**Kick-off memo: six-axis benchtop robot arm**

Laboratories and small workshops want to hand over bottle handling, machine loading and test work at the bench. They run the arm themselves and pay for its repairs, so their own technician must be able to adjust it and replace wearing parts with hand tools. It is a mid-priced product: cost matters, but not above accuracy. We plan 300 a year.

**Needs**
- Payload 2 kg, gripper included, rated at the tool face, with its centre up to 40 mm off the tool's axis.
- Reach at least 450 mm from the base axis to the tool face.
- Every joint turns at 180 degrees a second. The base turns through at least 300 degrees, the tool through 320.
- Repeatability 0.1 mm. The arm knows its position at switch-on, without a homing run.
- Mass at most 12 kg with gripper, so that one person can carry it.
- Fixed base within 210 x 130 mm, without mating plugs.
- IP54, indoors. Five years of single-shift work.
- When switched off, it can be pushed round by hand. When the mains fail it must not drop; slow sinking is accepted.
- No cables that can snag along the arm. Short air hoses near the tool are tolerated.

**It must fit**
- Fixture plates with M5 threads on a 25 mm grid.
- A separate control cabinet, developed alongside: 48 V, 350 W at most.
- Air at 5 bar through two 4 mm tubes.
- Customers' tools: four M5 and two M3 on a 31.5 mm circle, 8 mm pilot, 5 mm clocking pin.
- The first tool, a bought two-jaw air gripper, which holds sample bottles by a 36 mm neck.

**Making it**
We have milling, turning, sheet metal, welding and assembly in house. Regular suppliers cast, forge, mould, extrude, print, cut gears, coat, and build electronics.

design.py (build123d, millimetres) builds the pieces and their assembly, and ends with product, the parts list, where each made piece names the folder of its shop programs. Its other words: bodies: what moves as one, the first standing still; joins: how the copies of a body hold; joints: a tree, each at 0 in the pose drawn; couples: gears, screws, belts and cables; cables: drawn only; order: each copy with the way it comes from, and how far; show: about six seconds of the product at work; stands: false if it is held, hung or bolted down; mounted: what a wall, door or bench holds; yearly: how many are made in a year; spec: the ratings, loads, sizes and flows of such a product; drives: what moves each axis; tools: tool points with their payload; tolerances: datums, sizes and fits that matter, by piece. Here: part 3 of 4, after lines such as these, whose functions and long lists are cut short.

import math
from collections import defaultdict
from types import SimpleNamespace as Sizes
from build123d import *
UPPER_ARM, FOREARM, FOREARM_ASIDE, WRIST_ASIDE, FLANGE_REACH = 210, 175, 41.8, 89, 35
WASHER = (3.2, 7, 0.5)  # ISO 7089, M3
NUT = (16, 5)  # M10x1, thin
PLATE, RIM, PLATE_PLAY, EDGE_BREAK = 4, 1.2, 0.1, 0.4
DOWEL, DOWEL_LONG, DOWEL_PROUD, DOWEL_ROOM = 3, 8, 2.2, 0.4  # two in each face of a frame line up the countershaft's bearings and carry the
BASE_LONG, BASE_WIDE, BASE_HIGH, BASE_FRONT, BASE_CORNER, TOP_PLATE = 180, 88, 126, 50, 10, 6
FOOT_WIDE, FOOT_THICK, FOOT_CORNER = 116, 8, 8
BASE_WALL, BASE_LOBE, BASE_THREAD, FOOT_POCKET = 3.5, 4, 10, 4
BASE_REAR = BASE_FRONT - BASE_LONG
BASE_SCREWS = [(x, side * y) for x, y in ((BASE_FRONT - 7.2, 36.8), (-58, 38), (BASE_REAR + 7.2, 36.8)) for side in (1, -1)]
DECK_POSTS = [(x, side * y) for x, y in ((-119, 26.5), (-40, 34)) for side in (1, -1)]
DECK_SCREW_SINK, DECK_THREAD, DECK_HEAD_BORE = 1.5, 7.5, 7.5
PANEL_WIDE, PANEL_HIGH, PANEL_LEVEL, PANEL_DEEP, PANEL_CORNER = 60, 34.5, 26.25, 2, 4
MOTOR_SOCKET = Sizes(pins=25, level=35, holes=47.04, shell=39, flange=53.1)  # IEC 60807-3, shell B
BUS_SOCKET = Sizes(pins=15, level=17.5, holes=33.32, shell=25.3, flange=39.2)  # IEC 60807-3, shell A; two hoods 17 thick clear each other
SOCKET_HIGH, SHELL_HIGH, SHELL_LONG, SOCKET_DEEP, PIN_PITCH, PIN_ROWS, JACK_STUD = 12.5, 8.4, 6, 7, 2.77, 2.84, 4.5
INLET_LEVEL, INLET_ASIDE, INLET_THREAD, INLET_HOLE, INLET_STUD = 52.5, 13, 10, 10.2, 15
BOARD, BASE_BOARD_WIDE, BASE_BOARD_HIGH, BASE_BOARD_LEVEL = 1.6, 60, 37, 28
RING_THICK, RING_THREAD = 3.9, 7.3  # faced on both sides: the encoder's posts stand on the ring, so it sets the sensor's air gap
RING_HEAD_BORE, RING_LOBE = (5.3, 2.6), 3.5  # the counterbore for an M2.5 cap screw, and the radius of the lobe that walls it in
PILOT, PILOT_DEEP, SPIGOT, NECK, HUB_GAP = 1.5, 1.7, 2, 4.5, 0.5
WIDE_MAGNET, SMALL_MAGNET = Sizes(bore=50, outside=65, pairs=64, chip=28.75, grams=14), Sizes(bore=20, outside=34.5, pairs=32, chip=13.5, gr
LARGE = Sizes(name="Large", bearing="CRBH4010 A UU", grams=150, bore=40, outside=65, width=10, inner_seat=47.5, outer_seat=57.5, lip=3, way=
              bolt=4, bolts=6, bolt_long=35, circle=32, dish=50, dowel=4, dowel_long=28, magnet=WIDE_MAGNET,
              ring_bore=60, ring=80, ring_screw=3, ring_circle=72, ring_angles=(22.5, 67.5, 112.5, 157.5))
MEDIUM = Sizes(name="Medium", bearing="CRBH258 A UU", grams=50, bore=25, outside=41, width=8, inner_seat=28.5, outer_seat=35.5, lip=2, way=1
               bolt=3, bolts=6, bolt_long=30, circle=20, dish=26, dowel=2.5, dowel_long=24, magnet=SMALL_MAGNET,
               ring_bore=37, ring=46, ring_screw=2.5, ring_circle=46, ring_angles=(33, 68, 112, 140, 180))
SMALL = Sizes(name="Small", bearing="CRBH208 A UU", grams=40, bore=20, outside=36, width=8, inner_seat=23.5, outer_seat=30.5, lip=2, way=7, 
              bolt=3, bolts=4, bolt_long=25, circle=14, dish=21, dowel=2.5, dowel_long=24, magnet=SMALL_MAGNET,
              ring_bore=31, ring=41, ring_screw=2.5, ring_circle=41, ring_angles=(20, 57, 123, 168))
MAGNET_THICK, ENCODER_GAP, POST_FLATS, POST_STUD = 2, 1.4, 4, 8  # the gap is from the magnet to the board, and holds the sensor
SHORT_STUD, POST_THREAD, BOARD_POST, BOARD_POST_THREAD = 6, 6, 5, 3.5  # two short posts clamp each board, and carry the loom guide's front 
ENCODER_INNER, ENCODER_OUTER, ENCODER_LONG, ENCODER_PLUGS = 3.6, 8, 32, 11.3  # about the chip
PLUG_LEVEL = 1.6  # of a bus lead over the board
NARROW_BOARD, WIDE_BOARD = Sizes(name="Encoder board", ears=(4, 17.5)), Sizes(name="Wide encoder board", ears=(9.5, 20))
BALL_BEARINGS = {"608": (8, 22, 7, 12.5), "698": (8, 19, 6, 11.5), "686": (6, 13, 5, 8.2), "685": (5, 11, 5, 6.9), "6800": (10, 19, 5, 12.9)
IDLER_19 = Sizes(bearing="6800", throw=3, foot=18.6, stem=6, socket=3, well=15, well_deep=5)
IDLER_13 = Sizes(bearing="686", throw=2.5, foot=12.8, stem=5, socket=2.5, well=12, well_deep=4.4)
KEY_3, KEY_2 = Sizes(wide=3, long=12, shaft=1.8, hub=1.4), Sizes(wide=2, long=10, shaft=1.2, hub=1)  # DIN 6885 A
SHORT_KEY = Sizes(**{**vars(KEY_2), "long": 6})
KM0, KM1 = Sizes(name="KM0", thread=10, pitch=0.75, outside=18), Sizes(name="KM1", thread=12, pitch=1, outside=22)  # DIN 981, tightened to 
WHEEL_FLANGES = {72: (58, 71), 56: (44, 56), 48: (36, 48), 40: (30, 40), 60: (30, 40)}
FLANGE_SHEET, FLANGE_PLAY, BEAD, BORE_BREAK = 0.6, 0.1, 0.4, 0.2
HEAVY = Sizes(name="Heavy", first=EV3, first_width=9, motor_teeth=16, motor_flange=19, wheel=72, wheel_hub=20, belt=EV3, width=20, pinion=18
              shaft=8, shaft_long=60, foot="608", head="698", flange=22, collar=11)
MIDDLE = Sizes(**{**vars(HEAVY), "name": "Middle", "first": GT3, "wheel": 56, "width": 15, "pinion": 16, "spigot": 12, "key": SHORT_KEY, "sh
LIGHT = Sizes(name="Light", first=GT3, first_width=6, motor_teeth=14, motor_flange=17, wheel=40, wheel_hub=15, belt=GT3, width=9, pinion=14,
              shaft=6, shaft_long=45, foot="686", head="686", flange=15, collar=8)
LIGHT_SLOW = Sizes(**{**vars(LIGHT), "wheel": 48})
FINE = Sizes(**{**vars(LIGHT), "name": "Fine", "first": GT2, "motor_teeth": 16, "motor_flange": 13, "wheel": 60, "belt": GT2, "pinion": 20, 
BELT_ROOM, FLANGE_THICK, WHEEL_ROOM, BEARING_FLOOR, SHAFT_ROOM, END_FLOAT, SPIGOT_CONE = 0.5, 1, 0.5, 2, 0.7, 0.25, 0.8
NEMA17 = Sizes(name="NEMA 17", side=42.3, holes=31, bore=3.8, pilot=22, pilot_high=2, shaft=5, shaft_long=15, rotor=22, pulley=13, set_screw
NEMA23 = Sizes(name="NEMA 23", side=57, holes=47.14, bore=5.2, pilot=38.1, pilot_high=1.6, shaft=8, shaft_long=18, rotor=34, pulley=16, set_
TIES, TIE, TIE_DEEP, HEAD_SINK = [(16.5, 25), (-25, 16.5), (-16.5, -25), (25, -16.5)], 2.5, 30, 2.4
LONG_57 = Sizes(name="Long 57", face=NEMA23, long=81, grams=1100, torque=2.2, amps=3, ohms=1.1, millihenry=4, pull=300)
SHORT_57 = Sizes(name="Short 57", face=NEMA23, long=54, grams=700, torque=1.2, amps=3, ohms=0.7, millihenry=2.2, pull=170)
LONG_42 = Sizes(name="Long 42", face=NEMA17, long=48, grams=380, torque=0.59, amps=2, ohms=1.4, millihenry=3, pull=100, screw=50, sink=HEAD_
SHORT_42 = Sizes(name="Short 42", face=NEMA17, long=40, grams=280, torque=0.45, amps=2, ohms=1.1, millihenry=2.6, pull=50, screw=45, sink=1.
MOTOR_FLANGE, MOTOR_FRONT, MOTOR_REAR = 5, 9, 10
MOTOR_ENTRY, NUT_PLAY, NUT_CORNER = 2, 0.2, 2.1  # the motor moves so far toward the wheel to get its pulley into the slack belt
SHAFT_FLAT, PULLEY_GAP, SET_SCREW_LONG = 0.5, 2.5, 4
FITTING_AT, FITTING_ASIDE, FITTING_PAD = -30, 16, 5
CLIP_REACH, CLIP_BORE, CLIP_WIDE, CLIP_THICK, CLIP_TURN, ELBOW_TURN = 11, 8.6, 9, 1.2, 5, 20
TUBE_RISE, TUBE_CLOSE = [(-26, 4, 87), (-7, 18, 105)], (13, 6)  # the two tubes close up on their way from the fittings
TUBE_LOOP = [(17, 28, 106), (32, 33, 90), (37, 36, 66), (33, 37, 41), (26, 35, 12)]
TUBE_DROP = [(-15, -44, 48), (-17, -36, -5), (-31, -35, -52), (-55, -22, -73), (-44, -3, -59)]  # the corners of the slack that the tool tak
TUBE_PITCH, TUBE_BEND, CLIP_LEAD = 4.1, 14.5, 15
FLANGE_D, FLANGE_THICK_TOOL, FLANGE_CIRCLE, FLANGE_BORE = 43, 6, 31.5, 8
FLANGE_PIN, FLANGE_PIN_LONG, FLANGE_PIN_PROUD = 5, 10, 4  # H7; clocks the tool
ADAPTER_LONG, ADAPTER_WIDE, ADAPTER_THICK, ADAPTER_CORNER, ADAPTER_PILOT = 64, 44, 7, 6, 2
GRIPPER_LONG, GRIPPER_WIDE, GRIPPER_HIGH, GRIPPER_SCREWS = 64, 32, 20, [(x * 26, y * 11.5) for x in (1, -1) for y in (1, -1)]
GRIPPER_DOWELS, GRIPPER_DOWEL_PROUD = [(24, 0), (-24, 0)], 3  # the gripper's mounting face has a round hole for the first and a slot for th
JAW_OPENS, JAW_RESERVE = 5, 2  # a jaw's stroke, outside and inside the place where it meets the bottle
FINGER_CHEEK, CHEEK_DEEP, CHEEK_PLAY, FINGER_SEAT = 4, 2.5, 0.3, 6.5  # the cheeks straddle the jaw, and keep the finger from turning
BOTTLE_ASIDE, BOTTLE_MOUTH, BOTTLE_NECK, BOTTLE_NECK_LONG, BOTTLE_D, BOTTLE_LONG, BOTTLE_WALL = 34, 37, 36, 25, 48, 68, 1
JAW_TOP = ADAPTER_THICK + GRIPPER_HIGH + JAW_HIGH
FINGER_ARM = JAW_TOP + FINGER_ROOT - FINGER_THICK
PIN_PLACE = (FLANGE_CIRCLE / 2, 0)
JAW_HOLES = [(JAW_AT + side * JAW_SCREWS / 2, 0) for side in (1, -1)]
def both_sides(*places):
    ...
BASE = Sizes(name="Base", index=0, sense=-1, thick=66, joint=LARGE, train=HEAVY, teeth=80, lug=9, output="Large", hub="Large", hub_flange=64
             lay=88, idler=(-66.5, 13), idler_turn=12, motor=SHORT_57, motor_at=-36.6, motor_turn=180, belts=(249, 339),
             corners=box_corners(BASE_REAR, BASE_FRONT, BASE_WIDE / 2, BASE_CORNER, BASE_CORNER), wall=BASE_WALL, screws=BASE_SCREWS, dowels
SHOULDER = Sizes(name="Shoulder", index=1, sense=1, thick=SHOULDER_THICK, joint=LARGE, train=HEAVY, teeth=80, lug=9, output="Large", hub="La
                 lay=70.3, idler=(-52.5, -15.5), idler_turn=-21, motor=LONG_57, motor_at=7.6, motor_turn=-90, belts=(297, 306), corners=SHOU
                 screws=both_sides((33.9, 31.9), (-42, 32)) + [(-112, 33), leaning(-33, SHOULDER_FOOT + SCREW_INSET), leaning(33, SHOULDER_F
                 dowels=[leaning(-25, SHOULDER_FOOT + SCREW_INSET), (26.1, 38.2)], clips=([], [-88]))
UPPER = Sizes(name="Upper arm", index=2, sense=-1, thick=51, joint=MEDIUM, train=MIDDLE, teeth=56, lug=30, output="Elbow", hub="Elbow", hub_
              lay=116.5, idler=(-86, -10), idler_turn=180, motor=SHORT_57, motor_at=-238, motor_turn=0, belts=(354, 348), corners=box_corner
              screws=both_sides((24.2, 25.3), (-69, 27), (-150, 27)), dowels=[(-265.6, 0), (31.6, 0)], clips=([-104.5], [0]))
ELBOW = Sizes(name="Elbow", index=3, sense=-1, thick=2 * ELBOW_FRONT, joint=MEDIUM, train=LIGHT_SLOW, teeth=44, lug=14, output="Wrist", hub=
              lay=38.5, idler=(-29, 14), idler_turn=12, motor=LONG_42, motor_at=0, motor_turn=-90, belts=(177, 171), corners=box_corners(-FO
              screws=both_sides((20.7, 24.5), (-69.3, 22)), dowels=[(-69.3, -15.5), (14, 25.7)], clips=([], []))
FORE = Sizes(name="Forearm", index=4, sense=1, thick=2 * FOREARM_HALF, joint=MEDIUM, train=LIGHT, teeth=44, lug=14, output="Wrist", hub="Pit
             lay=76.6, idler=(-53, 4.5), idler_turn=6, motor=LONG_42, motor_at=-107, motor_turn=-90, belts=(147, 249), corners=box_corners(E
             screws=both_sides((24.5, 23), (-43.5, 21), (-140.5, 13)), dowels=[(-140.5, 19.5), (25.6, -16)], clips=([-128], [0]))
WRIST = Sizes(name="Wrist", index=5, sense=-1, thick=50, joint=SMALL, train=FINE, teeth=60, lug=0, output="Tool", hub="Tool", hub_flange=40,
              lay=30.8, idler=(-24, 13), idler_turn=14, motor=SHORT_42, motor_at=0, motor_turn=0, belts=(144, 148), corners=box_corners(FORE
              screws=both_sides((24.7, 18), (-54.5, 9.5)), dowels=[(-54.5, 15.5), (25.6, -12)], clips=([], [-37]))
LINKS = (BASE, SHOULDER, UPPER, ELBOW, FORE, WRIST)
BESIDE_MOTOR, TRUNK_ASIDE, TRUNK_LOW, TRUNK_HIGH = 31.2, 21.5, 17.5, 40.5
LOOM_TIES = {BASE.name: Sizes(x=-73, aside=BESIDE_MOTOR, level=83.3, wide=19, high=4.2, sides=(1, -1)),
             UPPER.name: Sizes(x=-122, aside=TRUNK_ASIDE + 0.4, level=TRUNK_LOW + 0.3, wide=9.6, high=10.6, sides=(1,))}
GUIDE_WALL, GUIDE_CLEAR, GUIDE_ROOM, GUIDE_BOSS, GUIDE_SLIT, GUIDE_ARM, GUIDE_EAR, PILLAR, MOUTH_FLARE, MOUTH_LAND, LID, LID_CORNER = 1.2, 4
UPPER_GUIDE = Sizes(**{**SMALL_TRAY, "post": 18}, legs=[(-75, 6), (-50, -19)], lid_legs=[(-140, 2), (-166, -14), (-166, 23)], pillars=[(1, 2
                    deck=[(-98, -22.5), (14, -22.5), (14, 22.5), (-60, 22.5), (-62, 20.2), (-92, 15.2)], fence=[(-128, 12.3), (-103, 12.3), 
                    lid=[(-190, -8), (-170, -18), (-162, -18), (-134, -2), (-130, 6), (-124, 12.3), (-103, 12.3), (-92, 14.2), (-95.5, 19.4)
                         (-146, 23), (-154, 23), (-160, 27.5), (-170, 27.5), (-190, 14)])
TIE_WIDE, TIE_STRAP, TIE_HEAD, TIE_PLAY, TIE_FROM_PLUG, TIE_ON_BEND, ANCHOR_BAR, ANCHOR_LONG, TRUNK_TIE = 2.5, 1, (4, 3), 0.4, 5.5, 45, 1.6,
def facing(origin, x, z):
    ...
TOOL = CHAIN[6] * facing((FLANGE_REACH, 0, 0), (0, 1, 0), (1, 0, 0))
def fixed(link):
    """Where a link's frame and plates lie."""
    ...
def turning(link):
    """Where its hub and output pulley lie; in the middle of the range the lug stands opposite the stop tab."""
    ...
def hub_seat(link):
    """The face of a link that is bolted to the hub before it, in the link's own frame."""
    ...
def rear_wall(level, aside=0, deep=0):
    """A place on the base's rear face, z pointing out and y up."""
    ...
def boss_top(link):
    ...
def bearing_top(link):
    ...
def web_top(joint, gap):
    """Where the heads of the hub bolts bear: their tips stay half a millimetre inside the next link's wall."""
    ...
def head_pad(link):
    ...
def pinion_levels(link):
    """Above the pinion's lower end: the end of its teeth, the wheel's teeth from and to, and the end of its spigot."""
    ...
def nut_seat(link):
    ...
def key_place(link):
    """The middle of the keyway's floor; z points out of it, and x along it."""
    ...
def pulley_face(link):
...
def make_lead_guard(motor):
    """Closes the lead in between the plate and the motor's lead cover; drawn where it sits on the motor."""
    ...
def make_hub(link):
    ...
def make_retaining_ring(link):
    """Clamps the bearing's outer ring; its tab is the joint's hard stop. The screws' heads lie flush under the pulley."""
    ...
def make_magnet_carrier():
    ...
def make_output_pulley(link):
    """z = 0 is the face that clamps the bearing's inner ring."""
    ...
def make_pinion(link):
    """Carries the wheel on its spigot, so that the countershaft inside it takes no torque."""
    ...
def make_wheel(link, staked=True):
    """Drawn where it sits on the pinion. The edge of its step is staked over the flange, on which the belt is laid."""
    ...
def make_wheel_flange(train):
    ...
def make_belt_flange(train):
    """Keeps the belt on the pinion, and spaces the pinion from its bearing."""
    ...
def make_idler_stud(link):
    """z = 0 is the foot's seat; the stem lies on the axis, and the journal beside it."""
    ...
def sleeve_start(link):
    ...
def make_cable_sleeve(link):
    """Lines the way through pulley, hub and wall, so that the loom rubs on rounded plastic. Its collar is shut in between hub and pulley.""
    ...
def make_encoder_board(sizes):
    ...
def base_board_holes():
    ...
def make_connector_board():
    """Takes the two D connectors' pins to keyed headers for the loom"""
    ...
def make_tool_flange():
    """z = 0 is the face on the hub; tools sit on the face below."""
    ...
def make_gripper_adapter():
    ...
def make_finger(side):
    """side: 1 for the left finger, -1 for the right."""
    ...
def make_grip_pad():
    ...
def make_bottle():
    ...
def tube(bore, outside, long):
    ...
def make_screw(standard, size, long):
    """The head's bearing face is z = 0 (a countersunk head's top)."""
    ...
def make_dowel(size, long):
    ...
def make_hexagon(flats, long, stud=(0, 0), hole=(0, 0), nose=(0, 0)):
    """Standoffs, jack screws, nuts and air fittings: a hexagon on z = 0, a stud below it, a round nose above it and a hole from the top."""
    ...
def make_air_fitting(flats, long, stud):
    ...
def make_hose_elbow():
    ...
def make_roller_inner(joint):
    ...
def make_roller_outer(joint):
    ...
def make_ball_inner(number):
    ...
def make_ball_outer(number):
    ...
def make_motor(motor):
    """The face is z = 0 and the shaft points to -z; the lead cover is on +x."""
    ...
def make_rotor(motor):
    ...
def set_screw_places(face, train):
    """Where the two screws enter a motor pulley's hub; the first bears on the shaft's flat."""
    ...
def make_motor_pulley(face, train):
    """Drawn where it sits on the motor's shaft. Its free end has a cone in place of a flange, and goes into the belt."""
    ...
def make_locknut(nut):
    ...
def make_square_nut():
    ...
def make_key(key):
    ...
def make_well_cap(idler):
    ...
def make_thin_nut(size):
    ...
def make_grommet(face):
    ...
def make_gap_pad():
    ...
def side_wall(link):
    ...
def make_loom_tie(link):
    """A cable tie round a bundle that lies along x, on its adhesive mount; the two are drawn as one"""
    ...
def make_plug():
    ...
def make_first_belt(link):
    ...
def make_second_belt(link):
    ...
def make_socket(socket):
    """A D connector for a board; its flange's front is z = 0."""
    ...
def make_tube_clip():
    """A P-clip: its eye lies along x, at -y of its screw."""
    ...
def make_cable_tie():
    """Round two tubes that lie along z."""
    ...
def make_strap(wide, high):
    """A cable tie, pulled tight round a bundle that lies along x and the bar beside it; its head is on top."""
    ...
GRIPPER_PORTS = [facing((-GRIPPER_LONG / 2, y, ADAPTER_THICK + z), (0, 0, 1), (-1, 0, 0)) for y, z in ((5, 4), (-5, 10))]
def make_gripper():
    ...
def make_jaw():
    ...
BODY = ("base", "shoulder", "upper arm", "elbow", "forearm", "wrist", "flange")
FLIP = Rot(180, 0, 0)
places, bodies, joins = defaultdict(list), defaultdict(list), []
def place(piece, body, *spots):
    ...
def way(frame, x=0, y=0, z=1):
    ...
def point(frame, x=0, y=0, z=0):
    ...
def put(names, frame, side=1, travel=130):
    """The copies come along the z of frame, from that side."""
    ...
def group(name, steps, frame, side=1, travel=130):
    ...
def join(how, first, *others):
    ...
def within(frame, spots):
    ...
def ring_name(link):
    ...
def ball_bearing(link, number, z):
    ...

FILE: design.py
def lay_idler(link, kept):
    """The stud with its bearings goes into the pad, and its nut comes from outside. The cap comes out again to set the belt."""
    idler, own, low, at = link.train.idler, BODY[link.index], stud_levels(link.train)[0], fixed(link) * idler_seat(link)
    stud = place(stud_name(link.train), own, at)
    steps, kept.rollers = [{"put": stud}], []
    for k in range(roller_count(link.train)):
        spot = at * Pos(idler.throw, 0, low + k * BALL_BEARINGS[idler.bearing][2])
        outer, inner = place(f"Bearing {idler.bearing} outer ring", f"j{link.index + 1} idler", spot), place(f"Bearing {idler.bearing} inner ring", own, spot)
        join("glue", stud, inner)
        kept.rollers += outer
        steps.append(put(outer + inner, at))
    nut = place(f"Idler nut M{idler.stem}", own, fixed(link) * Pos(*link.idler, idler.well_deep) * FLIP)
    cap = place(f"Well cap {idler.well}", own, fixed(link) * Pos(*link.idler))
    join("press", kept.plate, cap)
    return group(f"j{link.index + 1} idler", steps, at) + [put(nut, at, -1), put(cap, at, -1)]


def lay_bearing_plate(link, kept):
    """The bearing plate with main bearing, stop, encoder posts, the countershaft's foot bearing, idler and hub."""
    at, out, joint, top, own, carried = fixed(link), turning(link), link.joint, bearing_top(link), BODY[link.index], BODY[link.index + 1]
    kept.plate = place("Top plate" if link is BASE else f"{link.name} bearing plate", own, at)
    bearing = place(f"{joint.name} roller bearing outer ring", own, at * Pos(0, 0, top - joint.width)) + place(f"{joint.name} roller bearing inner ring", carried, out * Pos(0, 0, top - joint.width))
    ring = place(ring_name(link), own, at * Pos(0, 0, top))
    screws = place("Sunk screw M3x10" if joint is LARGE else "Cap screw M2.5x8", own, *within(at, from_top(ring_screw_places(link), top + RING_THICK - RING_HEAD_BORE[1] * (joint is not LARGE))))
    posts = place(f"Encoder post {post_long(link)}", own, *within(at, from_top(post_places(link), top + RING_THICK)))
    if guide_legs(link):
        posts += place(f"Guide post {guide_of(link).post}", own, *within(at, from_top(guide_legs(link), boss_top(link))))
    outer, inner = ball_bearing(link, link.train.foot, boss_top(link) - BALL_BEARINGS[link.train.foot][2])
    kept.hub = place(f"{link.hub} hub", carried, out)
    dowel = place(f"Dowel {joint.dowel}x{joint.dowel_long}", carried, out * Pos(*dowel_place(joint), boss_top(link) + SPIGOT + 3.5 - joint.dowel_long + (joint is SMALL) * 0.5))
    join("press", kept.plate, outer)
    join("glue", kept.hub, dowel)
    steps = [{"put": kept.plate}, put(bearing, at), put(ring, at), put(screws + posts, at), put(outer + inner, at), *lay_idler(link, kept)]
    return steps + group(f"j{link.index + 1} hub", [{"put": kept.hub}, put(dowel, at)], at, -1)


def lay_housing(link, kept):
    at, own = fixed(link), BODY[link.index]
    steps = lay_bearing_plate(link, kept)
    kept.frame = place(f"{link.name} frame", own, at)
    lower, upper = (place(f"Dowel {DOWEL}x{DOWEL_LONG}", own, *within(at, from_top(link.dowels, z))) for z in (PLATE - DOWEL_PROUD, link.thick - PLATE + DOWEL_PROUD - DOWEL_LONG))
    join("glue", kept.frame, lower, upper)
    screws = place("Sunk screw M3x10", own, *within(at, from_below(rim_screws(link), 0))) + place("Sunk screw M3x16", own, *within(at, from_below(root_screws(link), 0)))
    return steps + group(f"{own} frame", [{"put": kept.frame}, put(lower, at, -1), put(upper, at)], at) + [put(screws, at, -1)]


def lay_motor(link, kept):
    """The pulley's cone enters the slack belt with the motor slid toward the wheel. A spring balance then draws the motor back, and its screws are driven from outside."""
    at, own, motor, face, rotor = fixed(link) * Pos(link.motor_at, 0, link.thick) * Rot(0, 0, link.motor_turn), BODY[link.index], link.motor, link.motor.face, f"j{link.index + 1} rotor"
    kept.motor = place(f"{motor.name} motor", own, at) + place(f"{motor.name} rotor", rotor, at)
    steps = [{"put": kept.motor}]
    if face is NEMA23:
        steps.append(put(place(f"Pan screw M{TIE}x25", own, *within(at, from_top(TIES, motor.long - HEAD_SINK))), at))  # these come with the motor, and go in here
    kept.motor_pulley = place(motor_pulley_name(link.train), rotor, at)
    set_screws = [at * spot * Pos(0, 0, (face.shaft - face.pulley) / 2 + SET_SCREW_LONG - flat) for spot, flat in zip(set_screw_places(face, link.train), (SHAFT_FLAT, 0))]
    plug = place("Motor plug", own, at * Pos(face.lead, 0, motor.long - face.cover[2] - 2))
    join("press", kept.motor, plug)  # the plug latches in its socket
    steps += [put(kept.motor_pulley, at, -1), *[put(place(f"Set screw M{face.set_screw}x{SET_SCREW_LONG}", rotor, spot), spot, travel=15) for spot in set_screws], put(plug, at, -1, 8)]
    screw, head = (f"Motor screw M3x{motor.screw}", motor.long - motor.sink) if face is NEMA17 else ("Cap screw M4x16" if link is UPPER else "Cap screw M4x12", MOTOR_FLANGE)
    steps = [{"group": f"j{link.index + 1} motor", "steps": steps}, {"put": [f"@j{link.index + 1} motor"], "path": [way(fixed(link), toward_wheel(link) * MOTOR_ENTRY, 0, 0), way(at, z=130)]}]
    if face is NEMA17:
        steps.append(put(place("Square nut M3", own, *within(fixed(link), from_top(motor_screw_places(link), link.thick - PLATE))), at, -1))
    return steps + [put(place(screw, own, *within(fixed(link), from_top(motor_screw_places(link), link.thick + head))), at, travel=100)]


def lay_motor_plate(link, kept):
    """The dowels, or the deck's posts, guide the head bearing onto the standing countershaft. A 42 motor goes on its plate beforehand, a 57 motor afterwards."""
    at, face, own = fixed(link), link.motor.face, BODY[link.index]
    plate, (outer, inner) = place("Motor deck" if link is BASE else f"{link.name} motor plate", own, at), ball_bearing(link, link.train.head, link.thick - head_pad(link))
    join("press", plate, outer)
    steps = [{"put": plate}, put(outer + inner, at, -1)]
    if link is BASE:
        return [put(place("Deck post", own, *within(at, from_top(DECK_POSTS, boss_top(link)))), at), *group("deck", steps, at),
                put(place("Cap screw M4x60", own, *within(at, from_top(DECK_POSTS, link.thick - DECK_SCREW_SINK))), at), *lay_motor(link, kept)]
    grommet = place(f"Grommet {face.lead_d}", own, at * Pos(*lead_place(link), link.thick - PLATE) * Rot(0, 0, link.motor_turn))
    join("press", plate, grommet)
    steps.append(put(grommet, at))
    if link is FORE:
        ports = both_sides((FITTING_AT, FITTING_ASIDE))
        steps += [put(place("Air fitting", own, *within(at, from_top(ports, link.thick))), at),
                  put(place("Hose elbow", own, *[at * Pos(x, y, link.thick - head_pad(link)) * Rot(0, 0, 180 + math.copysign(ELBOW_TURN, y)) * FLIP for x, y in ports]), at, -1)]
    motor = lay_motor(link, kept)
    before, after = (motor, []) if face is NEMA17 else ([], motor)
    beside = at * Pos(link.motor_at, 0, link.thick) * Rot(0, 0, link.motor_turn)
    guard = place(f"{link.motor.name} lead guard", own, beside)
    join("glue", kept.motor, guard)
    return group(f"{own} motor plate", steps + before, at) + [put(place("Sunk screw M3x10", own, *within(at, from_top(link.screws, link.thick))), at), *after, put(guard, beside * Rot(0, 90, 0), travel=20)]


def lay_countershaft(link, kept):
    """Shaft, pinion, key and belt flange are bonded on the bench, and stood in the foot bearing."""
    train, turns, lay = link.train, f"j{link.index + 1} countershaft", fixed(link) * Pos(-link.lay, 0, 0)
    at = lay * Pos(0, 0, boss_top(link) + NECK)
    kept.pinion, shaft = place(f"{train.name} pinion", turns, at), place(f"Countershaft {train.shaft}x{train.shaft_long}", turns, lay * Pos(0, 0, shaft_foot(link)))
    key, flange = place(f"Key {train.key.wide}x{train.key.long}", turns, at * key_place(link)), place(f"Belt flange {train.flange}", turns, lay * Pos(0, 0, boss_top(link)))
    join("glue", shaft, kept.pinion, flange)
    join("glue", kept.pinion, key)
    return group(turns, [{"put": kept.pinion}, put(shaft, at, -1), put(flange, at, -1), put(key, at * key_place(link), travel=10)], at)


def lay_magnet(link, kept):
    at, carried = turning(link) * Pos(0, 0, pulley_face(link) - MAGNET_THICK), BODY[link.index + 1]
    magnet = place(f"Ring magnet {link.joint.magnet.pairs}", carried, at)
    holder = place("Magnet carrier", carried, at) if has_carrier(link) else kept.output
    join("glue", holder, magnet)
    return group(f"j{link.index + 1} magnet", [{"put": holder}, put(magnet, at)], at) if has_carrier(link) else [put(magnet, at)]


def lay_guide(link, kept):
    """The guide is screwed on the encoder's posts; the loom is laid in and tied, and the lid shuts it in."""
    at, own = fixed(link), BODY[link.index]
    screws = lambda long, spots, z: place(f"Button screw M2.5x{long}", own, *within(at, from_top(spots, z)))
    guide, held = place(guide_name(link), own, at), screws(6, post_places(link), board_top(link) + BOARD_POST + GUIDE_ARM)
    ties, steps = place("Lead tie", own, *[at * grip * Pos(0, ANCHOR_BAR / 2) for grip in lead_grips(link)]), []
    if link is UPPER:
        steps, held = lay_loom_ties(link, kept.frame), held + screws(8, UPPER_GUIDE.legs, guide_levels(link)[1])
        ties += place("Trunk tie", own, at * trunk_grip() * Pos(0, 0, -ANCHOR_BAR / 2) * Rot(90, 0, 0))
    join("tie", guide, ties)
    steps += [put(guide, at), put(held, at), *[{"put": [tie], "in_place": "tied"} for tie in ties]]
    if link is not BASE:
        steps += [put(place(f"{link.name} guide lid", own, at * Pos(0, 0, lid_level(link))), at), put(screws(6 if link is UPPER else 12, lid_legs(link), lid_level(link) + LID), at)]
    return steps


def lay_wheel(link, kept):
    """Wheel and locknut come off again from above, which frees the guide and the second belt."""
    train, turns, at = link.train, f"j{link.index + 1} countershaft", fixed(link) * Pos(-link.lay, 0, boss_top(link) + NECK)
    kept.wheel, flange = place(wheel_name(train), turns, at), place(wheel_flange_name(train), turns, at * Pos(0, 0, pinion_levels(link)[1] - FLANGE_SHEET))
    kept.first = place(f"{link.name} first belt", BODY[link.index], at * Pos(0, 0, pinion_levels(link)[1] + BELT_ROOM) * Rot(0, 0, 180 * (toward_wheel(link) > 0)))
    join("stake", kept.wheel, flange)
    return [*group(f"j{link.index + 1} wheel", [{"put": kept.wheel}, put(flange, at, -1)], at), put(place(f"Locknut {train.nut.name}", turns, at * Pos(0, 0, nut_seat(link))), at), put(kept.first, at)]


def lay_drive(link, kept):
    """Everything that goes in from the open side of a link, once the next link sits on its hub. Each belt is laid on in full view, with its idler or motor slack."""
    at, out, joint, top, own, carried = fixed(link), turning(link), link.joint, boss_top(link), BODY[link.index], BODY[link.index + 1]
    steps = [put(place(f"{joint.name} cable sleeve", carried, out * Pos(0, 0, sleeve_start(link))), at)] if joint.liner else []

    kept.output = place(f"{link.output} output pulley", carried, out * Pos(0, 0, bearing_top(link)))
    steps += [put(kept.output, at), put(place(f"Cap screw M{joint.bolt}x{joint.bolt_long}", carried, *within(out, from_top(bolt_places(joint), web_top(joint, link.gap)))), at), *lay_magnet(link, kept)]

    kept.second = place(f"{link.name} second belt", own, at * Pos(0, 0, top + NECK + BELT_ROOM))
    steps += [*lay_countershaft(link, kept), put(kept.second, at), put(place(link.board.name, own, at * encoder_seat(link)), at),
              put(place("Board post", own, *within(at, from_top(post_places(link), board_top(link)))), at)]
    return steps + lay_guide(link, kept) + lay_wheel(link, kept) + lay_motor_plate(link, kept)


def guide_name(link):
    return "Base lead bracket" if link is BASE else f"{link.name} loom guide"


def wheel_flange_name(train):
    return f"Wheel flange {WHEEL_FLANGES[train.wheel][1]}"


def stud_name(train):
    return f"{train.name} idler stud"


def wheel_name(train):
    return f"Wheel {train.first.pitch}GT {train.wheel}"


def motor_pulley_name(train):
    return f"Motor pulley {train.first.pitch}GT {train.motor_teeth}"


def lay_loom_ties(link, frame):
    at, bundle, steps = fixed(link), LOOM_TIES[link.name], []
    for side in bundle.sides:
        tie = place(f"{link.name} loom tie", BODY[link.index], at * facing((bundle.x, side * side_wall(link), bundle.level), (1, 0, 0), (0, -side, 0)))
        join("glue", frame, tie)
        steps.append({"put": tie, "path": [way(at, 0, -0.5 * side, 0), way(at, z=70)]})
    return steps


def lay_connections(body):
    """Loom ties, the air inlets' nuts and connectors go in through the base's open bottom, and the foot closes it."""
    at, rear = fixed(BASE), fixed(BASE) * rear_wall(0)
    board_at = at * rear_wall(BASE_BOARD_LEVEL, deep=BASE_WALL + SOCKET_DEEP) * Rot(0, 180, 0)
    board = place("Connector board", "base", board_at)
    sockets = [place(f"D connector {socket.pins}", "base", at * rear_wall(socket.level, deep=BASE_WALL))[0] for socket in (MOTOR_SOCKET, BUS_SOCKET)]
    join("solder", board, sockets)
    panel = [{"put": board}, put(sockets, rear), put(place("Pan screw M3x5", "base", *within(board_at, from_top(base_board_holes(), BOARD))), rear, -1)]
    jacks = place("Jack screw", "base", *[at * rear_wall(socket.level, side * socket.holes / 2, PANEL_DEEP) for socket in (MOTOR_SOCKET, BUS_SOCKET) for side in (1, -1)])
    inlets = place("Air inlet", "base", *[at * rear_wall(INLET_LEVEL, side * INLET_ASIDE) for side in (1, -1)])
    nuts = place("Inlet nut", "base", *[at * rear_wall(INLET_LEVEL, side * INLET_ASIDE, BASE_WALL + NUT[1]) for side in (1, -1)])
    foot_at = at * Pos(0, 0, BASE_HIGH) * FLIP
    foot, foot_screws = place("Foot plate", "base", foot_at), place("Sunk screw M4x16", "base", *within(foot_at, from_below(BASE_SCREWS, 0)))
    pad = place("Gap pad", "base", foot_at * Pos(BASE.motor_at, 0, FOOT_THICK - FOOT_POCKET))
    join("glue", foot, pad)
    inward = lambda far: [[far * v for v in way(rear, z=-1)], way(at, z=70)]
    return [*lay_loom_ties(BASE, body), put(inlets, rear, travel=30), {"put": nuts, "path": inward(15)}, {"group": "connector panel", "steps": panel}, {"put": ["@connector panel"], "path": inward(15)},
            put(jacks, rear, travel=20), *group("foot", [{"put": foot}, put(pad, foot_at)], at), put(foot_screws, at)]


def lay_tool():
    on = lambda piece, *spots: place(piece, "flange", *within(TOOL, spots))
    adapter, pin = on("Gripper adapter", Pos()), on(f"Dowel {FLANGE_PIN}x{FLANGE_PIN_LONG}", Pos(*PIN_PLACE, -FLANGE_PIN_PROUD))
    dowels = on(f"Dowel {DOWEL}x{DOWEL_LONG}", *from_top(GRIPPER_DOWELS, ADAPTER_THICK + GRIPPER_DOWEL_PROUD - DOWEL_LONG))
    join("glue", adapter, pin, dowels)
    steps = [*group("adapter", [{"put": adapter}, put(pin, TOOL, -1), put(dowels, TOOL)], TOOL), put(on("Sunk screw M5x12", *from_top(on_circle(FLANGE_CIRCLE, 4, 45), ADAPTER_THICK)), TOOL)]
    jaws = [place("Gripper jaw", f"{name} jaw", TOOL * Rot(0, 0, turn))[0] for name, turn in (("left", 0), ("right", 180))]
    steps += [put(on("Gripper body", Pos()) + jaws, TOOL), put(on("Cap screw M3x20", *from_top(GRIPPER_SCREWS, ADAPTER_THICK + GRIPPER_HIGH - 6)), TOOL),
              put(on("Hose elbow", *GRIPPER_PORTS), TOOL * GRIPPER_PORTS[0], travel=15)]
    for name, turn in (("left", 0), ("right", 180)):
        finger = place(f"{name.title()} finger", f"{name} jaw", TOOL)
        pad = place("Grip pad", f"{name} jaw", TOOL * Pos(0, BOTTLE_ASIDE, FINGER_ARM) * Rot(0, 0, turn))
        join("glue", finger, pad)
        steps += group(f"{name} finger", [{"put": finger}, put(pad, TOOL)], TOOL)
        steps += [put(place(piece, f"{name} jaw", *within(TOOL * Rot(0, 0, turn), from_top(JAW_HOLES, JAW_TOP + FINGER_SEAT + lift))), TOOL) for piece, lift in (("Washer M3", 0), ("Cap screw M3x12", WASHER[2]))]
    bottle = on("Bottle", Pos(0, BOTTLE_ASIDE, BOTTLE_MOUTH))
    steps.append({"put": bottle, "from": way(TOOL, 0, 1, 0), "travel": 50, "aside": {name: way(TOOL, side * JAW_OPENS, 0, 0) for jaw, side in (("left jaw", 1), ("right jaw", -1)) for name in bodies[jaw]}})
    clip = place("Tube clip", "wrist", CLIP)
    steps += [put(clip, CLIP), put(place("Button screw M3x6", "wrist", CLIP * Pos(0, 0, 2 * CLIP_THICK)), CLIP)]
    start, bend = Vector(TUBE_LOOP[0]), Vector(TUBE_LOOP[1]) - Vector(TUBE_RISE[-1])
    (_, place_a, ahead), (_, place_b, _) = tube_drop(0)[3], tube_drop(1)[3]
    ties = place("Cable tie", "forearm", fixed(FORE) * facing(start, Vector(0, 1, 0).cross(bend), bend))
    ties += place("Cable tie", "wrist", facing(place_a, Vector(ahead).cross(Vector(place_b) - Vector(place_a)), ahead))
    return steps + [{"put": [tie], "in_place": "tied"} for tie in ties]


CLIP = fixed(WRIST) * Pos(*clip_places(WRIST, 1)[1], WRIST.thick) * Rot(0, 0, CLIP_TURN)
KEPT = [Sizes() for _ in LINKS]


def lay_robot():
    at = fixed(BASE)
    body = place("Base body", "base", at)
    base = [{"put": body}, *group("top plate", lay_bearing_plate(BASE, KEPT[0]), at, -1), put(place("Sunk screw M4x12", "base", *within(at, from_below(BASE_SCREWS, 0))), at, -1)]
    base += group("shoulder", lay_housing(SHOULDER, KEPT[1]), at, -1) + lay_drive(BASE, KEPT[0]) + lay_connections(body)
    order = group("base", base, at, -1)
    for link, after in zip(LINKS[1:], LINKS[2:]):
        order += group(BODY[after.index], lay_housing(after, KEPT[after.index]), fixed(link), -1, 40) + lay_drive(link, KEPT[link.index])
    order += [put(place("Tool flange", "flange", turning(WRIST) * Pos(0, 0, -WRIST.gap)), TOOL)] + lay_drive(WRIST, KEPT[5])
    return order + lay_tool()


def copies(name, piece):
    return [spot * piece for spot in places[name]]


# The finished leads go through each hub plug first, one after another, and the tubes last; all are laid into the open guide before its lid and wheel go on.
# They are drawn back the same way to change a second belt. The order leaves this out
# Beside the narrow hubs of j3 to j5 the lines lie in bows, which give the 2 mm that a joint's twist takes.
SLOT = {"air 1": (-0.4, 2.1), "air 2": (-0.4, -2.1), "bus": (3.2, 3.6), "motor 2": (-0.4, -6.3), "motor 3": (-0.4, 6.3), "motor 4": (3.2, -1.6), "motor 5": (-4, -1.6), "motor 6": (-4, 1.6)}  # in the hubs
PITCH_SLOT = {"bus": (1.5, -2), "motor 6": (-1, 2.5)}
TUBE, BUS, WALL_ENTRY, BEND = 4, 2.4, 5, 3.1  # bends are BEND diameters in radius
HEADER_PITCH, HEADER_LEVELS, HEADER_HIGH, BUS_HEADER = 18, (42, 27.5), 6, (-24, 16)
HEADERS = {"motor 1": (0, 0), "motor 2": (-1, 0), "motor 3": (1, 0), "motor 4": (1, 1), "motor 6": (0, 1), "motor 5": (-1, 1)}  # column and row on the connector board
BASE_LEVELS = {"motor 3": 76, "air 1": 81, "motor 4": 86, "motor 6": 91, "motor 2": 76, "air 2": 81, "motor 5": 86, "bus": 91}
# Through the upper arm the lines run as one trunk. It is tied on the deck, and the bus leaves it in the bow before the hub.
TRUNK = [(-UPPER_ARM, 0, 5), (-UPPER_ARM, 0, 22), (-184, 0, 22), (-136, TRUNK_ASIDE, TRUNK_LOW), (-93, TRUNK_ASIDE, TRUNK_LOW), (-81, 23.5, TRUNK_HIGH)]

TRUNK_BOW = [(-42, -12, TRUNK_HIGH), (-20, 0, TRUNK_HIGH), (-1.5, 0, TRUNK_HIGH), (0, 0, 16)]
TRUNK_BEND, BOW_START, BUS_OUT, BUS_BOW, BUS_STRAIGHT = 14.6, 41, 4.5, (-43, -18), 14
BUS_LOOP = [(0, -ENCODER_PLUGS), (-11, -17.3), (-25, -17.3), (-25, -2)]  # in the forearm, from the plug to the hub
# In a loom guide they lie side by side: how far each runs straight on from the hub that it comes by, and its corners in the duct.
LANES = {
    SHOULDER.name: {"motor 6": (16.5, (-90, 12.8), (-64, 13.9)),
                    "air 1": (13.5, (-93, 17.2), (-15, 18.5)),
                    "motor 3": (15, (-94, 21.3), (-11, 22.6)),
                    "bus": (12, (-101, 25.5), (-13, 26)),
                    "motor 5": (21.5, (-89, -13.4), (-64, -13.8)),
                    "air 2": (17.5, (-90, -17), (-12, -18.4)),
                    "motor 4": (14, (-91, -21.1), (-9, -21.8)),
                    "motor 2": (12, (-93, -25.1), (-27, -25.1))},
    ELBOW.name: {"motor 6": (9, (-48, 10.3), (-36, 11.5)),
                 "air 1": (6, (-48, 14.9), (-14, 15.2)),
                 "bus": (5, (-51, 17.8), (-45, 19), (-37, 24.3), (-23, 18.5), (-13, 18.5)),
                 "motor 5": (9.5, (-48, -9.9), (-38, -11.4)),
                 "air 2": (7, (-48, -14.9), (-15, -14.7)),
                 "motor 4": (4.5, (-52, -17.5), (-45, -19), (-37, -24), (-24, -18.2), (-14, -18.2))},
    FORE.name: {"air 1": (9, (-113, 19), (-97, 11.8), (-54.5, 11.5)),
                "bus": (5, (-116, 25), (-95, 15.4), (-62, 15.4), (-54, 14.7), (-14, 14.7)),
                "motor 6": (16, (-111, -16), (-96, -11.1), (-66, -11.1), (-44, 8), (-16, 9.5)),
                "air 2": (8, (-116, -22.5), (-96, -15.2), (-54.5, -14.3))},
    WRIST.name: {"bus": (4, (-36, -11.5)),
                 "motor 6": (4, (-37, 11.3), (-24, 11.3), (0, 0))}}


def bent(body, frame, corners, radius, offset=Vector()):
    """Points and directions along straight runs with round corners; the offset is carried round the bends."""
    corners = [Vector(corner) for corner in corners]
    heading = (corners[1] - corners[0]).normalized()
    marks = [(corners[0] + offset, heading)]
    for here, there in zip(corners[1:], corners[2:]):
        onward = (there - here).normalized()
        angle, hinge = heading.get_angle(onward), Axis((0, 0, 0), heading.cross(onward))
        start, inward = here - heading * radius * math.tan(math.radians(angle / 2)), hinge.direction.cross(heading) * radius
        for turn in (0, angle / 2, angle) if angle > 50 else (0, angle):
            marks.append((start + inward + (offset - inward).rotate(hinge, turn), heading.rotate(hinge, turn)))
        heading, offset = onward, offset.rotate(hinge, angle)
    marks.append((corners[-1] + offset, heading))
    return [[body, point(frame, *at), way(frame, *along)] for k, (at, along) in enumerate(marks) if not k or (at - marks[k - 1][0]).length > 0.3]


def run(link, d, *corners):
    return bent(BODY[link.index], fixed(link), corners, BEND * d)


def hub_slot(link, name):
    """Where a line lies in a link's own hub. In a large one the bus lies further out, clear of the lines that come in at its level."""
    x, y = PITCH_SLOT[name] if link is FORE else SLOT[name]
    return (y, -x) if link is UPPER else (x + BUS_OUT * (name == "bus" and link.joint is LARGE), y)


def trunk_offset(name):
    x, y = hub_slot(UPPER, name)
    return Vector(-x, y)


def on_deck(far):
    """A place on the trunk's straight run over the upper arm's deck; x points along it."""
    along = (Vector(TRUNK_BOW[0]) - Vector(TRUNK[-1])).normalized()
    return facing(Vector(TRUNK[-1]) + along * far, along, (0, 0, 1))


def trunk_grip():
    return on_deck(UPPER_GUIDE.tie) * Pos(0, 0, 0.2)


def to_deck(name):
    return bent(BODY[UPPER.index], fixed(UPPER), TRUNK + [on_deck(UPPER_GUIDE.tie + ANCHOR_LONG / 2).position], TRUNK_BEND, trunk_offset(name))


def in_bow(name):
    start, (up, aside) = on_deck(BOW_START), hub_slot(UPPER, name)
    return bent(BODY[UPPER.index], fixed(UPPER), [start.position] + TRUNK_BOW, TRUNK_BEND, (start * Pos(0, aside, up)).position - start.position)


def entry(link, name):
    """Where a line comes out of the hub that carries this link, and its heading."""
    face, (up, aside) = Plane(hub_seat(link)), SLOT[name]
    heading = -face.z_dir
    if link is WRIST:
        up, aside = 3.5, -1.6 if name == "bus" else 1.6
    return face.origin + heading * WALL_ENTRY + Vector(0, 0, up) + Vector(0, 0, 1).cross(heading) * aside, heading


def in_guide(link, name, d, *onward):
    (start, heading), (lead, *corners) = entry(link, name), LANES[link.name][name]
    return run(link, d, start, start + heading * lead, *[(x, y, lane_level(link)) for x, y in corners], *onward)


def lane_level(link):
    return sum(guide_levels(link)[1:]) / 2


def into_hub(link, name, level):
    return (*hub_slot(link, name), level), (*hub_slot(link, name), boss_top(link) + 5)


def through(link, name, d):
    return to_deck(name) + in_bow(name) if link is UPPER else in_guide(link, name, d, *into_hub(link, name, lane_level(link)))


def header(aside, level):
    return Vector(BASE_REAR + BASE_WALL + SOCKET_DEEP + BOARD + HEADER_HIGH, aside, BASE_HIGH - level)


def motor_header(name):
    return header(HEADERS[name][0] * HEADER_PITCH, HEADER_LEVELS[HEADERS[name][1]])


def through_base(name, d, start):
    (x, y), level = SLOT[name], BASE_LEVELS[name]
    side = math.copysign(BESIDE_MOTOR, 1 if name == "motor 4" else y)
    return run(BASE, d, start, start + Vector(10, 0, 0), (-78, side, level), (x, side, level), (x, y, level), (x, y, 19))


def motor_plug(link):
    return *lead_place(link), link.thick + link.motor.long - link.motor.face.cover[2] - 2


def plug_side(link, side):
    """side: 1 where the bus comes in, -1 where it goes on."""
    return side * (-1 if link in (UPPER, WRIST) else 1)


def plug_mouth(link, side):
    return encoder_seat(link) * Pos(1 - ENCODER_INNER, plug_side(link, side) * ENCODER_PLUGS, BOARD + PLUG_LEVEL)


def encoder_plug(link, side, ahead=0):
    """ahead: how far from the plug along its lead."""
    return (plug_mouth(link, side) * Pos(-ahead, 0)).position


def to_corner(link):
    """From the plug to where the outgoing lead turns toward the hub."""
    return link.joint.magnet.chip + 1 - ENCODER_INNER - hub_slot(link, "bus")[0]


def lead_grips(link):
    """Where the bus leads are tied, on their straight or on their first bend; x lies along the lead, and y points to the guide's bar."""
    grips = []
    for side in (1,) if link is WRIST else (1, -1):
        out, radius = plug_side(link, side), BEND * BUS
        spot = Pos(-TIE_FROM_PLUG, 0)
        if side < 0 and link in (UPPER, ELBOW):
            plug, corner = encoder_plug(link, side), encoder_plug(link, side, to_corner(link))
            turn = (corner - plug).get_angle(Vector(*hub_slot(link, "bus"), plug.Z) - corner)
            spot = Pos(radius * math.tan(math.radians(turn / 2)) - to_corner(link), -out * radius) * Rot(0, 0, out * TIE_ON_BEND) * Pos(0, out * radius)
        grips.append(plug_mouth(link, side) * spot * Rot(0, 0, 180 * (out < 0)))
    return grips


def from_encoder(link):
    start = encoder_plug(link, -1)
    corners = [(x, y, start.Z) for x, y in BUS_LOOP] if link is FORE else [encoder_plug(link, -1, to_corner(link))]
    return run(link, BUS, start, *corners, *into_hub(link, "bus", start.Z))


def motor_cable(number):
    name, link = f"motor {number}", LINKS[number - 1]
    d, start, plug = link.motor.face.lead_d, motor_header(name), motor_plug(link)
    if link is BASE:
        return d, run(BASE, d, start, (*plug[:2], start.Z), plug)
    marks = through_base(name, d, start) + [mark for passed in LINKS[1:number - 1] for mark in through(passed, name, d)]
    if link is UPPER:
        first = Vector(TRUNK[0]) + trunk_offset(name)
        return d, marks + run(link, d, first, first + Vector(0, 0, 14), (*plug[:2], 41), plug)
    if link is FORE:
        first, heading = entry(link, name)
        return d, marks + run(link, d, first, first + heading * 10, (*plug[:2], first.Z), plug)
    return d, marks + in_guide(link, name, d, (*plug[:2], lane_level(link) + 2 * (link is WRIST)), plug)


def bus_cables():
    """From the connector board to the first encoder, and on from each encoder to the next."""
    start, level, plug, near = header(*BUS_HEADER), BASE_LEVELS["bus"], encoder_plug(BASE, 1), encoder_plug(BASE, 1, 16)
    runs = [run(BASE, BUS, start, start + Vector(10, 0, 0), (-78, -BESIDE_MOTOR, level), (near.X, -BESIDE_MOTOR, level), (near.X, near.Y, 60), near, plug)]
    for before, link in zip(LINKS, LINKS[1:]):
        if link is UPPER:
            tied = to_deck("bus")
            start = (fixed(link).inverse() * Pos(*tied[-1][1])).position
            onward = tied + run(link, BUS, start, (*BUS_BOW, start.Z), encoder_plug(link, 1, 26), encoder_plug(link, 1))[1:]
        else:
            onward = in_guide(link, "bus", BUS, encoder_plug(link, 1, BUS_STRAIGHT), encoder_plug(link, 1))
        runs.append(from_encoder(before) + onward)
    return runs


def inner_tube(name, side):
    marks = through_base(name, TUBE, Vector(BASE_REAR + INLET_STUD, side * INLET_ASIDE, BASE_HIGH - INLET_LEVEL)) + [mark for link in (SHOULDER, UPPER, ELBOW) for mark in through(link, name, TUBE)]
    port, out = Vector(FITTING_AT, side * FITTING_ASIDE, FORE.thick - head_pad(FORE) - 5), Vector(-1, 0, 0).rotate(Axis.Z, side * ELBOW_TURN)
    return marks + in_guide(FORE, name, TUBE, port + out * 12, port + out * 7)


def tube_drop(side):
    """From the clip on; side 0 is the middle of the pair."""
    eye = fixed(WRIST).inverse() * CLIP * Pos(0, -CLIP_REACH, CLIP_BORE / 2 + CLIP_THICK)
    corners = [(eye * Pos(x, 0, 0)).position for x in (-CLIP_WIDE / 2, CLIP_LEAD)] + TUBE_DROP
    return bent("wrist", fixed(WRIST), corners, TUBE_BEND, Vector(0, 0, side * TUBE_PITCH / 2))


def tool_tube(side):
    """Round the forearm's tip, through the clip on the wrist, and in a loop to the gripper; the two tubes lie side by side."""
    fitting, port = fixed(FORE) * Pos(FITTING_AT, side * FITTING_ASIDE, FORE.thick + 9), TOOL * GRIPPER_PORTS[side > 0]
    loop = [fitting] + [fixed(FORE) * Pos(x, y + side * aside, z) for (x, y, z), aside in zip(TUBE_RISE + TUBE_LOOP, TUBE_CLOSE + (TUBE_PITCH / 2,) * len(TUBE_LOOP))]
    drop = tube_drop(side)
    spots = [spot.position for spot in loop] + [Vector(drop[0][1])]
    marks = [["forearm", point(spot), [round(v, 4) for v in (spots[k + 2] - spots[k]).normalized()]] for k, spot in enumerate(loop[1:])]
    return [["forearm", point(fitting), way(fitting)], *marks, *drop[:-1], ["flange", point(port, 7, 0, 5), way(port, -1, 0, 0)]]


ORDER = lay_robot()

if __name__ == "__main__":
    assembly = Compound(children=[
        *copies("Foot plate", make_foot_plate()),  # Foot plate
        *copies("Base body", make_base_body()),  # Base body
        *copies("Top plate", make_bearing_plate(BASE)),  # Top plate
        *copies("Motor deck", make_motor_plate(BASE)),  # Motor deck
        *copies("Deck post", make_deck_post()),  # Deck post
        *copies("Shoulder frame", make_frame(SHOULDER)),  # Shoulder frame
        *copies("Shoulder bearing plate", make_bearing_plate(SHOULDER)),  # Shoulder bearing plate
        *copies("Shoulder motor plate", make_motor_plate(SHOULDER)),  # Shoulder motor plate
        *copies("Upper arm frame", make_frame(UPPER)),  # Upper arm frame
        *copies("Upper arm bearing plate", make_bearing_plate(UPPER)),  # Upper arm bearing plate
        *copies("Upper arm motor plate", make_motor_plate(UPPER)),  # Upper arm motor plate
        *copies("Elbow frame", make_frame(ELBOW)),  # Elbow frame
        *copies("Elbow bearing plate", make_bearing_plate(ELBOW)),  # Elbow bearing plate
        *copies("Elbow motor plate", make_motor_plate(ELBOW)),  # Elbow motor plate
        *copies("Forearm frame", make_frame(FORE)),  # Forearm frame
        *copies("Forearm bearing plate", make_bearing_plate(FORE)),  # Forearm bearing plate
        *copies("Forearm motor plate", make_motor_plate(FORE)),  # Forearm motor plate
        *copies("Wrist frame", make_frame(WRIST)),  # Wrist frame
        *copies("Wrist bearing plate", make_bearing_plate(WRIST)),  # Wrist bearing plate
        *copies("Wrist motor plate", make_motor_plate(WRIST)),  # Wrist motor plate
        *copies("Large hub", make_hub(BASE)),  # Large hub
        *copies("Elbow hub", make_hub(UPPER)),  # Elbow hub
        *copies("Roll hub", make_hub(ELBOW)),  # Roll hub
        *copies("Pitch hub", make_hub(FORE)),  # Pitch hub
        *copies("Tool hub", make_hub(WRIST)),  # Tool hub
        *copies("Base retaining ring", make_retaining_ring(BASE)),  # Base retaining ring
        *copies("Shoulder retaining ring", make_retaining_ring(SHOULDER)),  # Shoulder retaining ring
        *copies("Upper arm retaining ring", make_retaining_ring(UPPER)),  # Upper arm retaining ring
        *copies("Wrist retaining ring", make_retaining_ring(FORE)),  # Wrist retaining ring
        *copies("Tool retaining ring", make_retaining_ring(WRIST)),  # Tool retaining ring
        *copies("Large output pulley", make_output_pulley(BASE)),  # Large output pulley
        *copies("Elbow output pulley", make_output_pulley(UPPER)),  # Elbow output pulley
        *copies("Wrist output pulley", make_output_pulley(FORE)),  # Wrist output pulley
        *copies("Tool output pulley", make_output_pulley(WRIST)),  # Tool output pulley
        *copies("Heavy pinion", make_pinion(BASE)),  # Heavy pinion
        *copies("Middle pinion", make_pinion(UPPER)),  # Middle pinion
        *copies("Light pinion", make_pinion(FORE)),  # Light pinion
        *copies("Fine pinion", make_pinion(WRIST)),  # Fine pinion
        *copies("Belt flange 22", make_belt_flange(HEAVY)),  # Belt flange 22
        *copies("Belt flange 15", make_belt_flange(LIGHT)),  # Belt flange 15
        *copies("Heavy idler stud", make_idler_stud(BASE)),  # Heavy idler stud
        *copies("Middle idler stud", make_idler_stud(UPPER)),  # Middle idler stud
        *copies("Light idler stud", make_idler_stud(FORE)),  # Light idler stud
        *copies("Fine idler stud", make_idler_stud(WRIST)),  # Fine idler stud
        *copies("Large cable sleeve", make_cable_sleeve(BASE)),  # Large cable sleeve
        *copies("Medium cable sleeve", make_cable_sleeve(UPPER)),  # Medium cable sleeve
        *copies("Shoulder loom guide", make_loom_guide(SHOULDER)),  # Shoulder loom guide
        *copies("Elbow loom guide", make_loom_guide(ELBOW)),  # Elbow loom guide
        *copies("Forearm loom guide", make_loom_guide(FORE)),  # Forearm loom guide
        *copies("Wrist loom guide", make_loom_guide(WRIST)),  # Wrist loom guide
        *copies("Upper arm loom guide", make_upper_guide()),  # Upper arm loom guide
        *copies("Base lead bracket", make_lead_bracket()),  # Base lead bracket
        *copies("Shoulder guide lid", make_guide_lid(SHOULDER)),  # Shoulder guide lid
        *copies("Upper arm guide lid", make_guide_lid(UPPER)),  # Upper arm guide lid
        *copies("Elbow guide lid", make_guide_lid(ELBOW)),  # Elbow guide lid
        *copies("Forearm guide lid", make_guide_lid(FORE)),  # Forearm guide lid
        *copies("Wrist guide lid", make_guide_lid(WRIST)),  # Wrist guide lid
        *copies("Magnet carrier", make_magnet_carrier()),  # Magnet carrier
        *copies("Encoder board", make_encoder_board(NARROW_BOARD)),  # Encoder board
        *copies("Wide encoder board", make_encoder_board(WIDE_BOARD)),  # Wide encoder board
        *copies("Connector board", make_connector_board()),  # Connector board
        *copies("Tool flange", make_tool_flange()),  # Tool flange
        *copies("Gripper adapter", make_gripper_adapter()),  # Gripper adapter
        *copies("Left finger", make_finger(1)),  # Left finger
        *copies("Right finger", make_finger(-1)),  # Right finger
        *copies("Long 57 lead guard", make_lead_guard(LONG_57)),  # Long 57 lead guard
        *copies("Short 57 lead guard", make_lead_guard(SHORT_57)),  # Short 57 lead guard
        *copies("Long 42 lead guard", make_lead_guard(LONG_42)),  # Long 42 lead guard
        *copies("Short 42 lead guard", make_lead_guard(SHORT_42)),  # Short 42 lead guard
        *copies("Long 57 motor", make_motor(LONG_57)),  # Long 57 motor
        *copies("Long 57 rotor", make_rotor(LONG_57)),  # Long 57 rotor
        *copies("Short 57 motor", make_motor(SHORT_57)),  # Short 57 motor
        *copies("Short 57 rotor", make_rotor(SHORT_57)),  # Short 57 rotor
        *copies("Long 42 motor", make_motor(LONG_42)),  # Long 42 motor
        *copies("Long 42 rotor", make_rotor(LONG_42)),  # Long 42 rotor
        *copies("Short 42 motor", make_motor(SHORT_42)),  # Short 42 motor
        *copies("Short 42 rotor", make_rotor(SHORT_42)),  # Short 42 rotor
        *copies("Motor pulley 3GT 16", make_motor_pulley(NEMA23, HEAVY)),  # Motor pulley 3GT 16
        *copies("Motor pulley 3GT 14", make_motor_pulley(NEMA17, LIGHT)),  # Motor pulley 3GT 14
        *copies("Motor pulley 2GT 16", make_motor_pulley(NEMA17, FINE)),  # Motor pulley 2GT 16
        *copies("Wheel 3GT 72", make_wheel(BASE)),  # Wheel 3GT 72
        *copies("Wheel 3GT 56", make_wheel(UPPER)),  # Wheel 3GT 56
        *copies("Wheel 3GT 48", make_wheel(ELBOW)),  # Wheel 3GT 48
        *copies("Wheel 3GT 40", make_wheel(FORE)),  # Wheel 3GT 40
        *copies("Wheel 2GT 60", make_wheel(WRIST)),  # Wheel 2GT 60
        *copies("Wheel flange 71", make_wheel_flange(HEAVY)),  # Wheel flange 71
        *copies("Wheel flange 56", make_wheel_flange(MIDDLE)),  # Wheel flange 56
        *copies("Wheel flange 48", make_wheel_flange(LIGHT_SLOW)),  # Wheel flange 48
        *copies("Wheel flange 40", make_wheel_flange(LIGHT)),  # Wheel flange 40
        *copies("Locknut KM1", make_locknut(KM1)),  # Locknut KM1
        *copies("Locknut KM0", make_locknut(KM0)),  # Locknut KM0
        *copies("Key 3x12", make_key(KEY_3)),  # Key 3x12
        *copies("Key 2x10", make_key(KEY_2)),  # Key 2x10
        *copies("Key 2x6", make_key(SHORT_KEY)),  # Key 2x6
        *copies("Square nut M3", make_square_nut()),  # Square nut M3
        *copies("Motor plug", make_plug()),  # Motor plug
        *copies("Base first belt", make_first_belt(BASE)),  # Base first belt
        *copies("Base second belt", make_second_belt(BASE)),  # Base second belt
        *copies("Shoulder first belt", make_first_belt(SHOULDER)),  # Shoulder first belt
        *copies("Shoulder second belt", make_second_belt(SHOULDER)),  # Shoulder second belt
        *copies("Upper arm first belt", make_first_belt(UPPER)),  # Upper arm first belt
        *copies("Upper arm second belt", make_second_belt(UPPER)),  # Upper arm second belt
        *copies("Elbow first belt", make_first_belt(ELBOW)),  # Elbow first belt
        *copies("Elbow second belt", make_second_belt(ELBOW)),  # Elbow second belt
        *copies("Forearm first belt", make_first_belt(FORE)),  # Forearm first belt
        *copies("Forearm second belt", make_second_belt(FORE)),  # Forearm second belt
        *copies("Wrist first belt", make_first_belt(WRIST)),  # Wrist first belt
        *copies("Wrist second belt", make_second_belt(WRIST)),  # Wrist second belt
        *copies("Large roller bearing outer ring", make_roller_outer(LARGE)),  # Large roller bearing outer ring
        *copies("Large roller bearing inner ring", make_roller_inner(LARGE)),  # Large roller bearing inner ring
        *copies("Medium roller bearing outer ring", make_roller_outer(MEDIUM)),  # Medium roller bearing outer ring
        *copies("Medium roller bearing inner ring", make_roller_inner(MEDIUM)),  # Medium roller bearing inner ring
        *copies("Small roller bearing outer ring", make_roller_outer(SMALL)),  # Small roller bearing outer ring
        *copies("Small roller bearing inner ring", make_roller_inner(SMALL)),  # Small roller bearing inner ring
        *copies("Bearing 608 outer ring", make_ball_outer("608")),  # Bearing 608 outer ring
        *copies("Bearing 608 inner ring", make_ball_inner("608")),  # Bearing 608 inner ring
        *copies("Bearing 698 outer ring", make_ball_outer("698")),  # Bearing 698 outer ring
        *copies("Bearing 698 inner ring", make_ball_inner("698")),  # Bearing 698 inner ring
        *copies("Bearing 686 outer ring", make_ball_outer("686")),  # Bearing 686 outer ring
        *copies("Bearing 686 inner ring", make_ball_inner("686")),  # Bearing 686 inner ring
        *copies("Bearing 6800 outer ring", make_ball_outer("6800")),  # Bearing 6800 outer ring
        *copies("Bearing 6800 inner ring", make_ball_inner("6800")),  # Bearing 6800 inner ring
        *copies("Bearing 685 outer ring", make_ball_outer("685")),  # Bearing 685 outer ring
        *copies("Bearing 685 inner ring", make_ball_inner("685")),  # Bearing 685 inner ring
        *copies("Idler nut M6", make_thin_nut(6)),  # Idler nut M6
        *copies("Idler nut M5", make_thin_nut(5)),  # Idler nut M5
        *copies("Well cap 15", make_well_cap(IDLER_19)),  # Well cap 15
        *copies("Well cap 12", make_well_cap(IDLER_13)),  # Well cap 12
        *copies("Washer M3", tube(*WASHER)),  # Washer M3
        *copies("Ring magnet 64", tube(WIDE_MAGNET.bore, WIDE_MAGNET.outside, MAGNET_THICK)),  # Ring magnet 64
        *copies("Ring magnet 32", tube(SMALL_MAGNET.bore, SMALL_MAGNET.outside, MAGNET_THICK)),  # Ring magnet 32
        *copies("Grommet 4", make_grommet(NEMA23)),  # Grommet 4
        *copies("Grommet 3", make_grommet(NEMA17)),  # Grommet 3
        *copies("Gap pad", make_gap_pad()),  # Gap pad
        *copies("Base loom tie", make_loom_tie(BASE)),  # Base loom tie
        *copies("Upper arm loom tie", make_loom_tie(UPPER)),  # Upper arm loom tie
        *copies("Encoder post 23", make_hexagon(POST_FLATS, post_long(BASE), (2.5, POST_STUD), (2.5, POST_THREAD))),  # Encoder post 23
        *copies("Encoder post 18", make_hexagon(POST_FLATS, post_long(UPPER), (2.5, POST_STUD), (2.5, POST_THREAD))),  # Encoder post 18
        *copies("Encoder post 12", make_hexagon(POST_FLATS, post_long(WRIST), (2.5, POST_STUD), (2.5, POST_THREAD))),  # Encoder post 12
        *copies("Guide post 25", make_hexagon(POST_FLATS, guide_of(SHOULDER).post, (2.5, SHORT_STUD), (2.5, POST_THREAD))),  # Guide post 25
        *copies("Guide post 18", make_hexagon(POST_FLATS, guide_of(UPPER).post, (2.5, SHORT_STUD), (2.5, POST_THREAD))),  # Guide post 18
        *copies("Guide post 15", make_hexagon(POST_FLATS, guide_of(WRIST).post, (2.5, SHORT_STUD), (2.5, POST_THREAD))),  # Guide post 15
        *copies("Board post", make_hexagon(POST_FLATS, BOARD_POST, (2.5, SHORT_STUD), (2.5, BOARD_POST_THREAD))),  # Board post
        *copies("Lead tie", make_strap(BUS + ANCHOR_BAR, BUS)),  # Lead tie
        *copies("Trunk tie", make_strap(TRUNK_TIE[1] + ANCHOR_BAR, TRUNK_TIE[0])),  # Trunk tie
        *copies("D connector 25", make_socket(MOTOR_SOCKET)),  # D connector 25
        *copies("D connector 15", make_socket(BUS_SOCKET)),  # D connector 15
        *copies("Jack screw", make_hexagon(4.8, 4.8, (3, JACK_STUD), (2.8, 4))),  # Jack screw
        *copies("Air inlet", make_air_fitting(12, 4, (INLET_THREAD, INLET_STUD))),  # Air inlet
        *copies("Inlet nut", make_hexagon(*NUT, hole=(INLET_THREAD, NUT[1]))),  # Inlet nut
        *copies("Air fitting", make_air_fitting(13, 4, (5, 3.5))),  # Air fitting
        *copies("Cable tie", make_cable_tie()),  # Cable tie
        *copies("Hose elbow", make_hose_elbow()),  # Hose elbow

        *copies("Tube clip", make_tube_clip()),  # Tube clip
        *copies("Gripper body", make_gripper()),  # Gripper body
        *copies("Gripper jaw", make_jaw()),  # Gripper jaw
        *copies("Grip pad", make_grip_pad()),  # Grip pad
        *copies("Bottle", make_bottle()),  # Bottle
        *copies("Button screw M2.5x6", make_screw("ISO7380", 2.5, 6)),  # Button screw M2.5x6
        *copies("Button screw M2.5x8", make_screw("ISO7380", 2.5, 8)),  # Button screw M2.5x8
        *copies("Button screw M2.5x12", make_screw("ISO7380", 2.5, 12)),  # Button screw M2.5x12
        *copies("Button screw M3x6", make_screw("ISO7380", 3, 6)),  # Button screw M3x6
        *copies("Cap screw M2.5x8", make_screw("ISO4762", 2.5, 8)),  # Cap screw M2.5x8
        *copies("Cap screw M3x12", make_screw("ISO4762", 3, 12)),  # Cap screw M3x12
        *copies("Cap screw M3x20", make_screw("ISO4762", 3, 20)),  # Cap screw M3x20
        *copies("Cap screw M3x25", make_screw("ISO4762", 3, 25)),  # Cap screw M3x25
        *copies("Cap screw M3x30", make_screw("ISO4762", 3, 30)),  # Cap screw M3x30
        *copies("Cap screw M4x12", make_screw("ISO4762", 4, 12)),  # Cap screw M4x12
        *copies("Cap screw M4x16", make_screw("ISO4762", 4, 16)),  # Cap screw M4x16
        *copies("Cap screw M4x35", make_screw("ISO4762", 4, 35)),  # Cap screw M4x35
        *copies("Cap screw M4x60", make_screw("ISO4762", 4, 60)),  # Cap screw M4x60
        *copies("Countershaft 6x45", make_dowel(6, 45)),  # Countershaft 6x45
        *copies("Countershaft 8x45", make_dowel(8, 45)),  # Countershaft 8x45
        *copies("Countershaft 8x60", make_dowel(8, 60)),  # Countershaft 8x60
        *copies("Dowel 2.5x24", make_dowel(2.5, 24)),  # Dowel 2.5x24
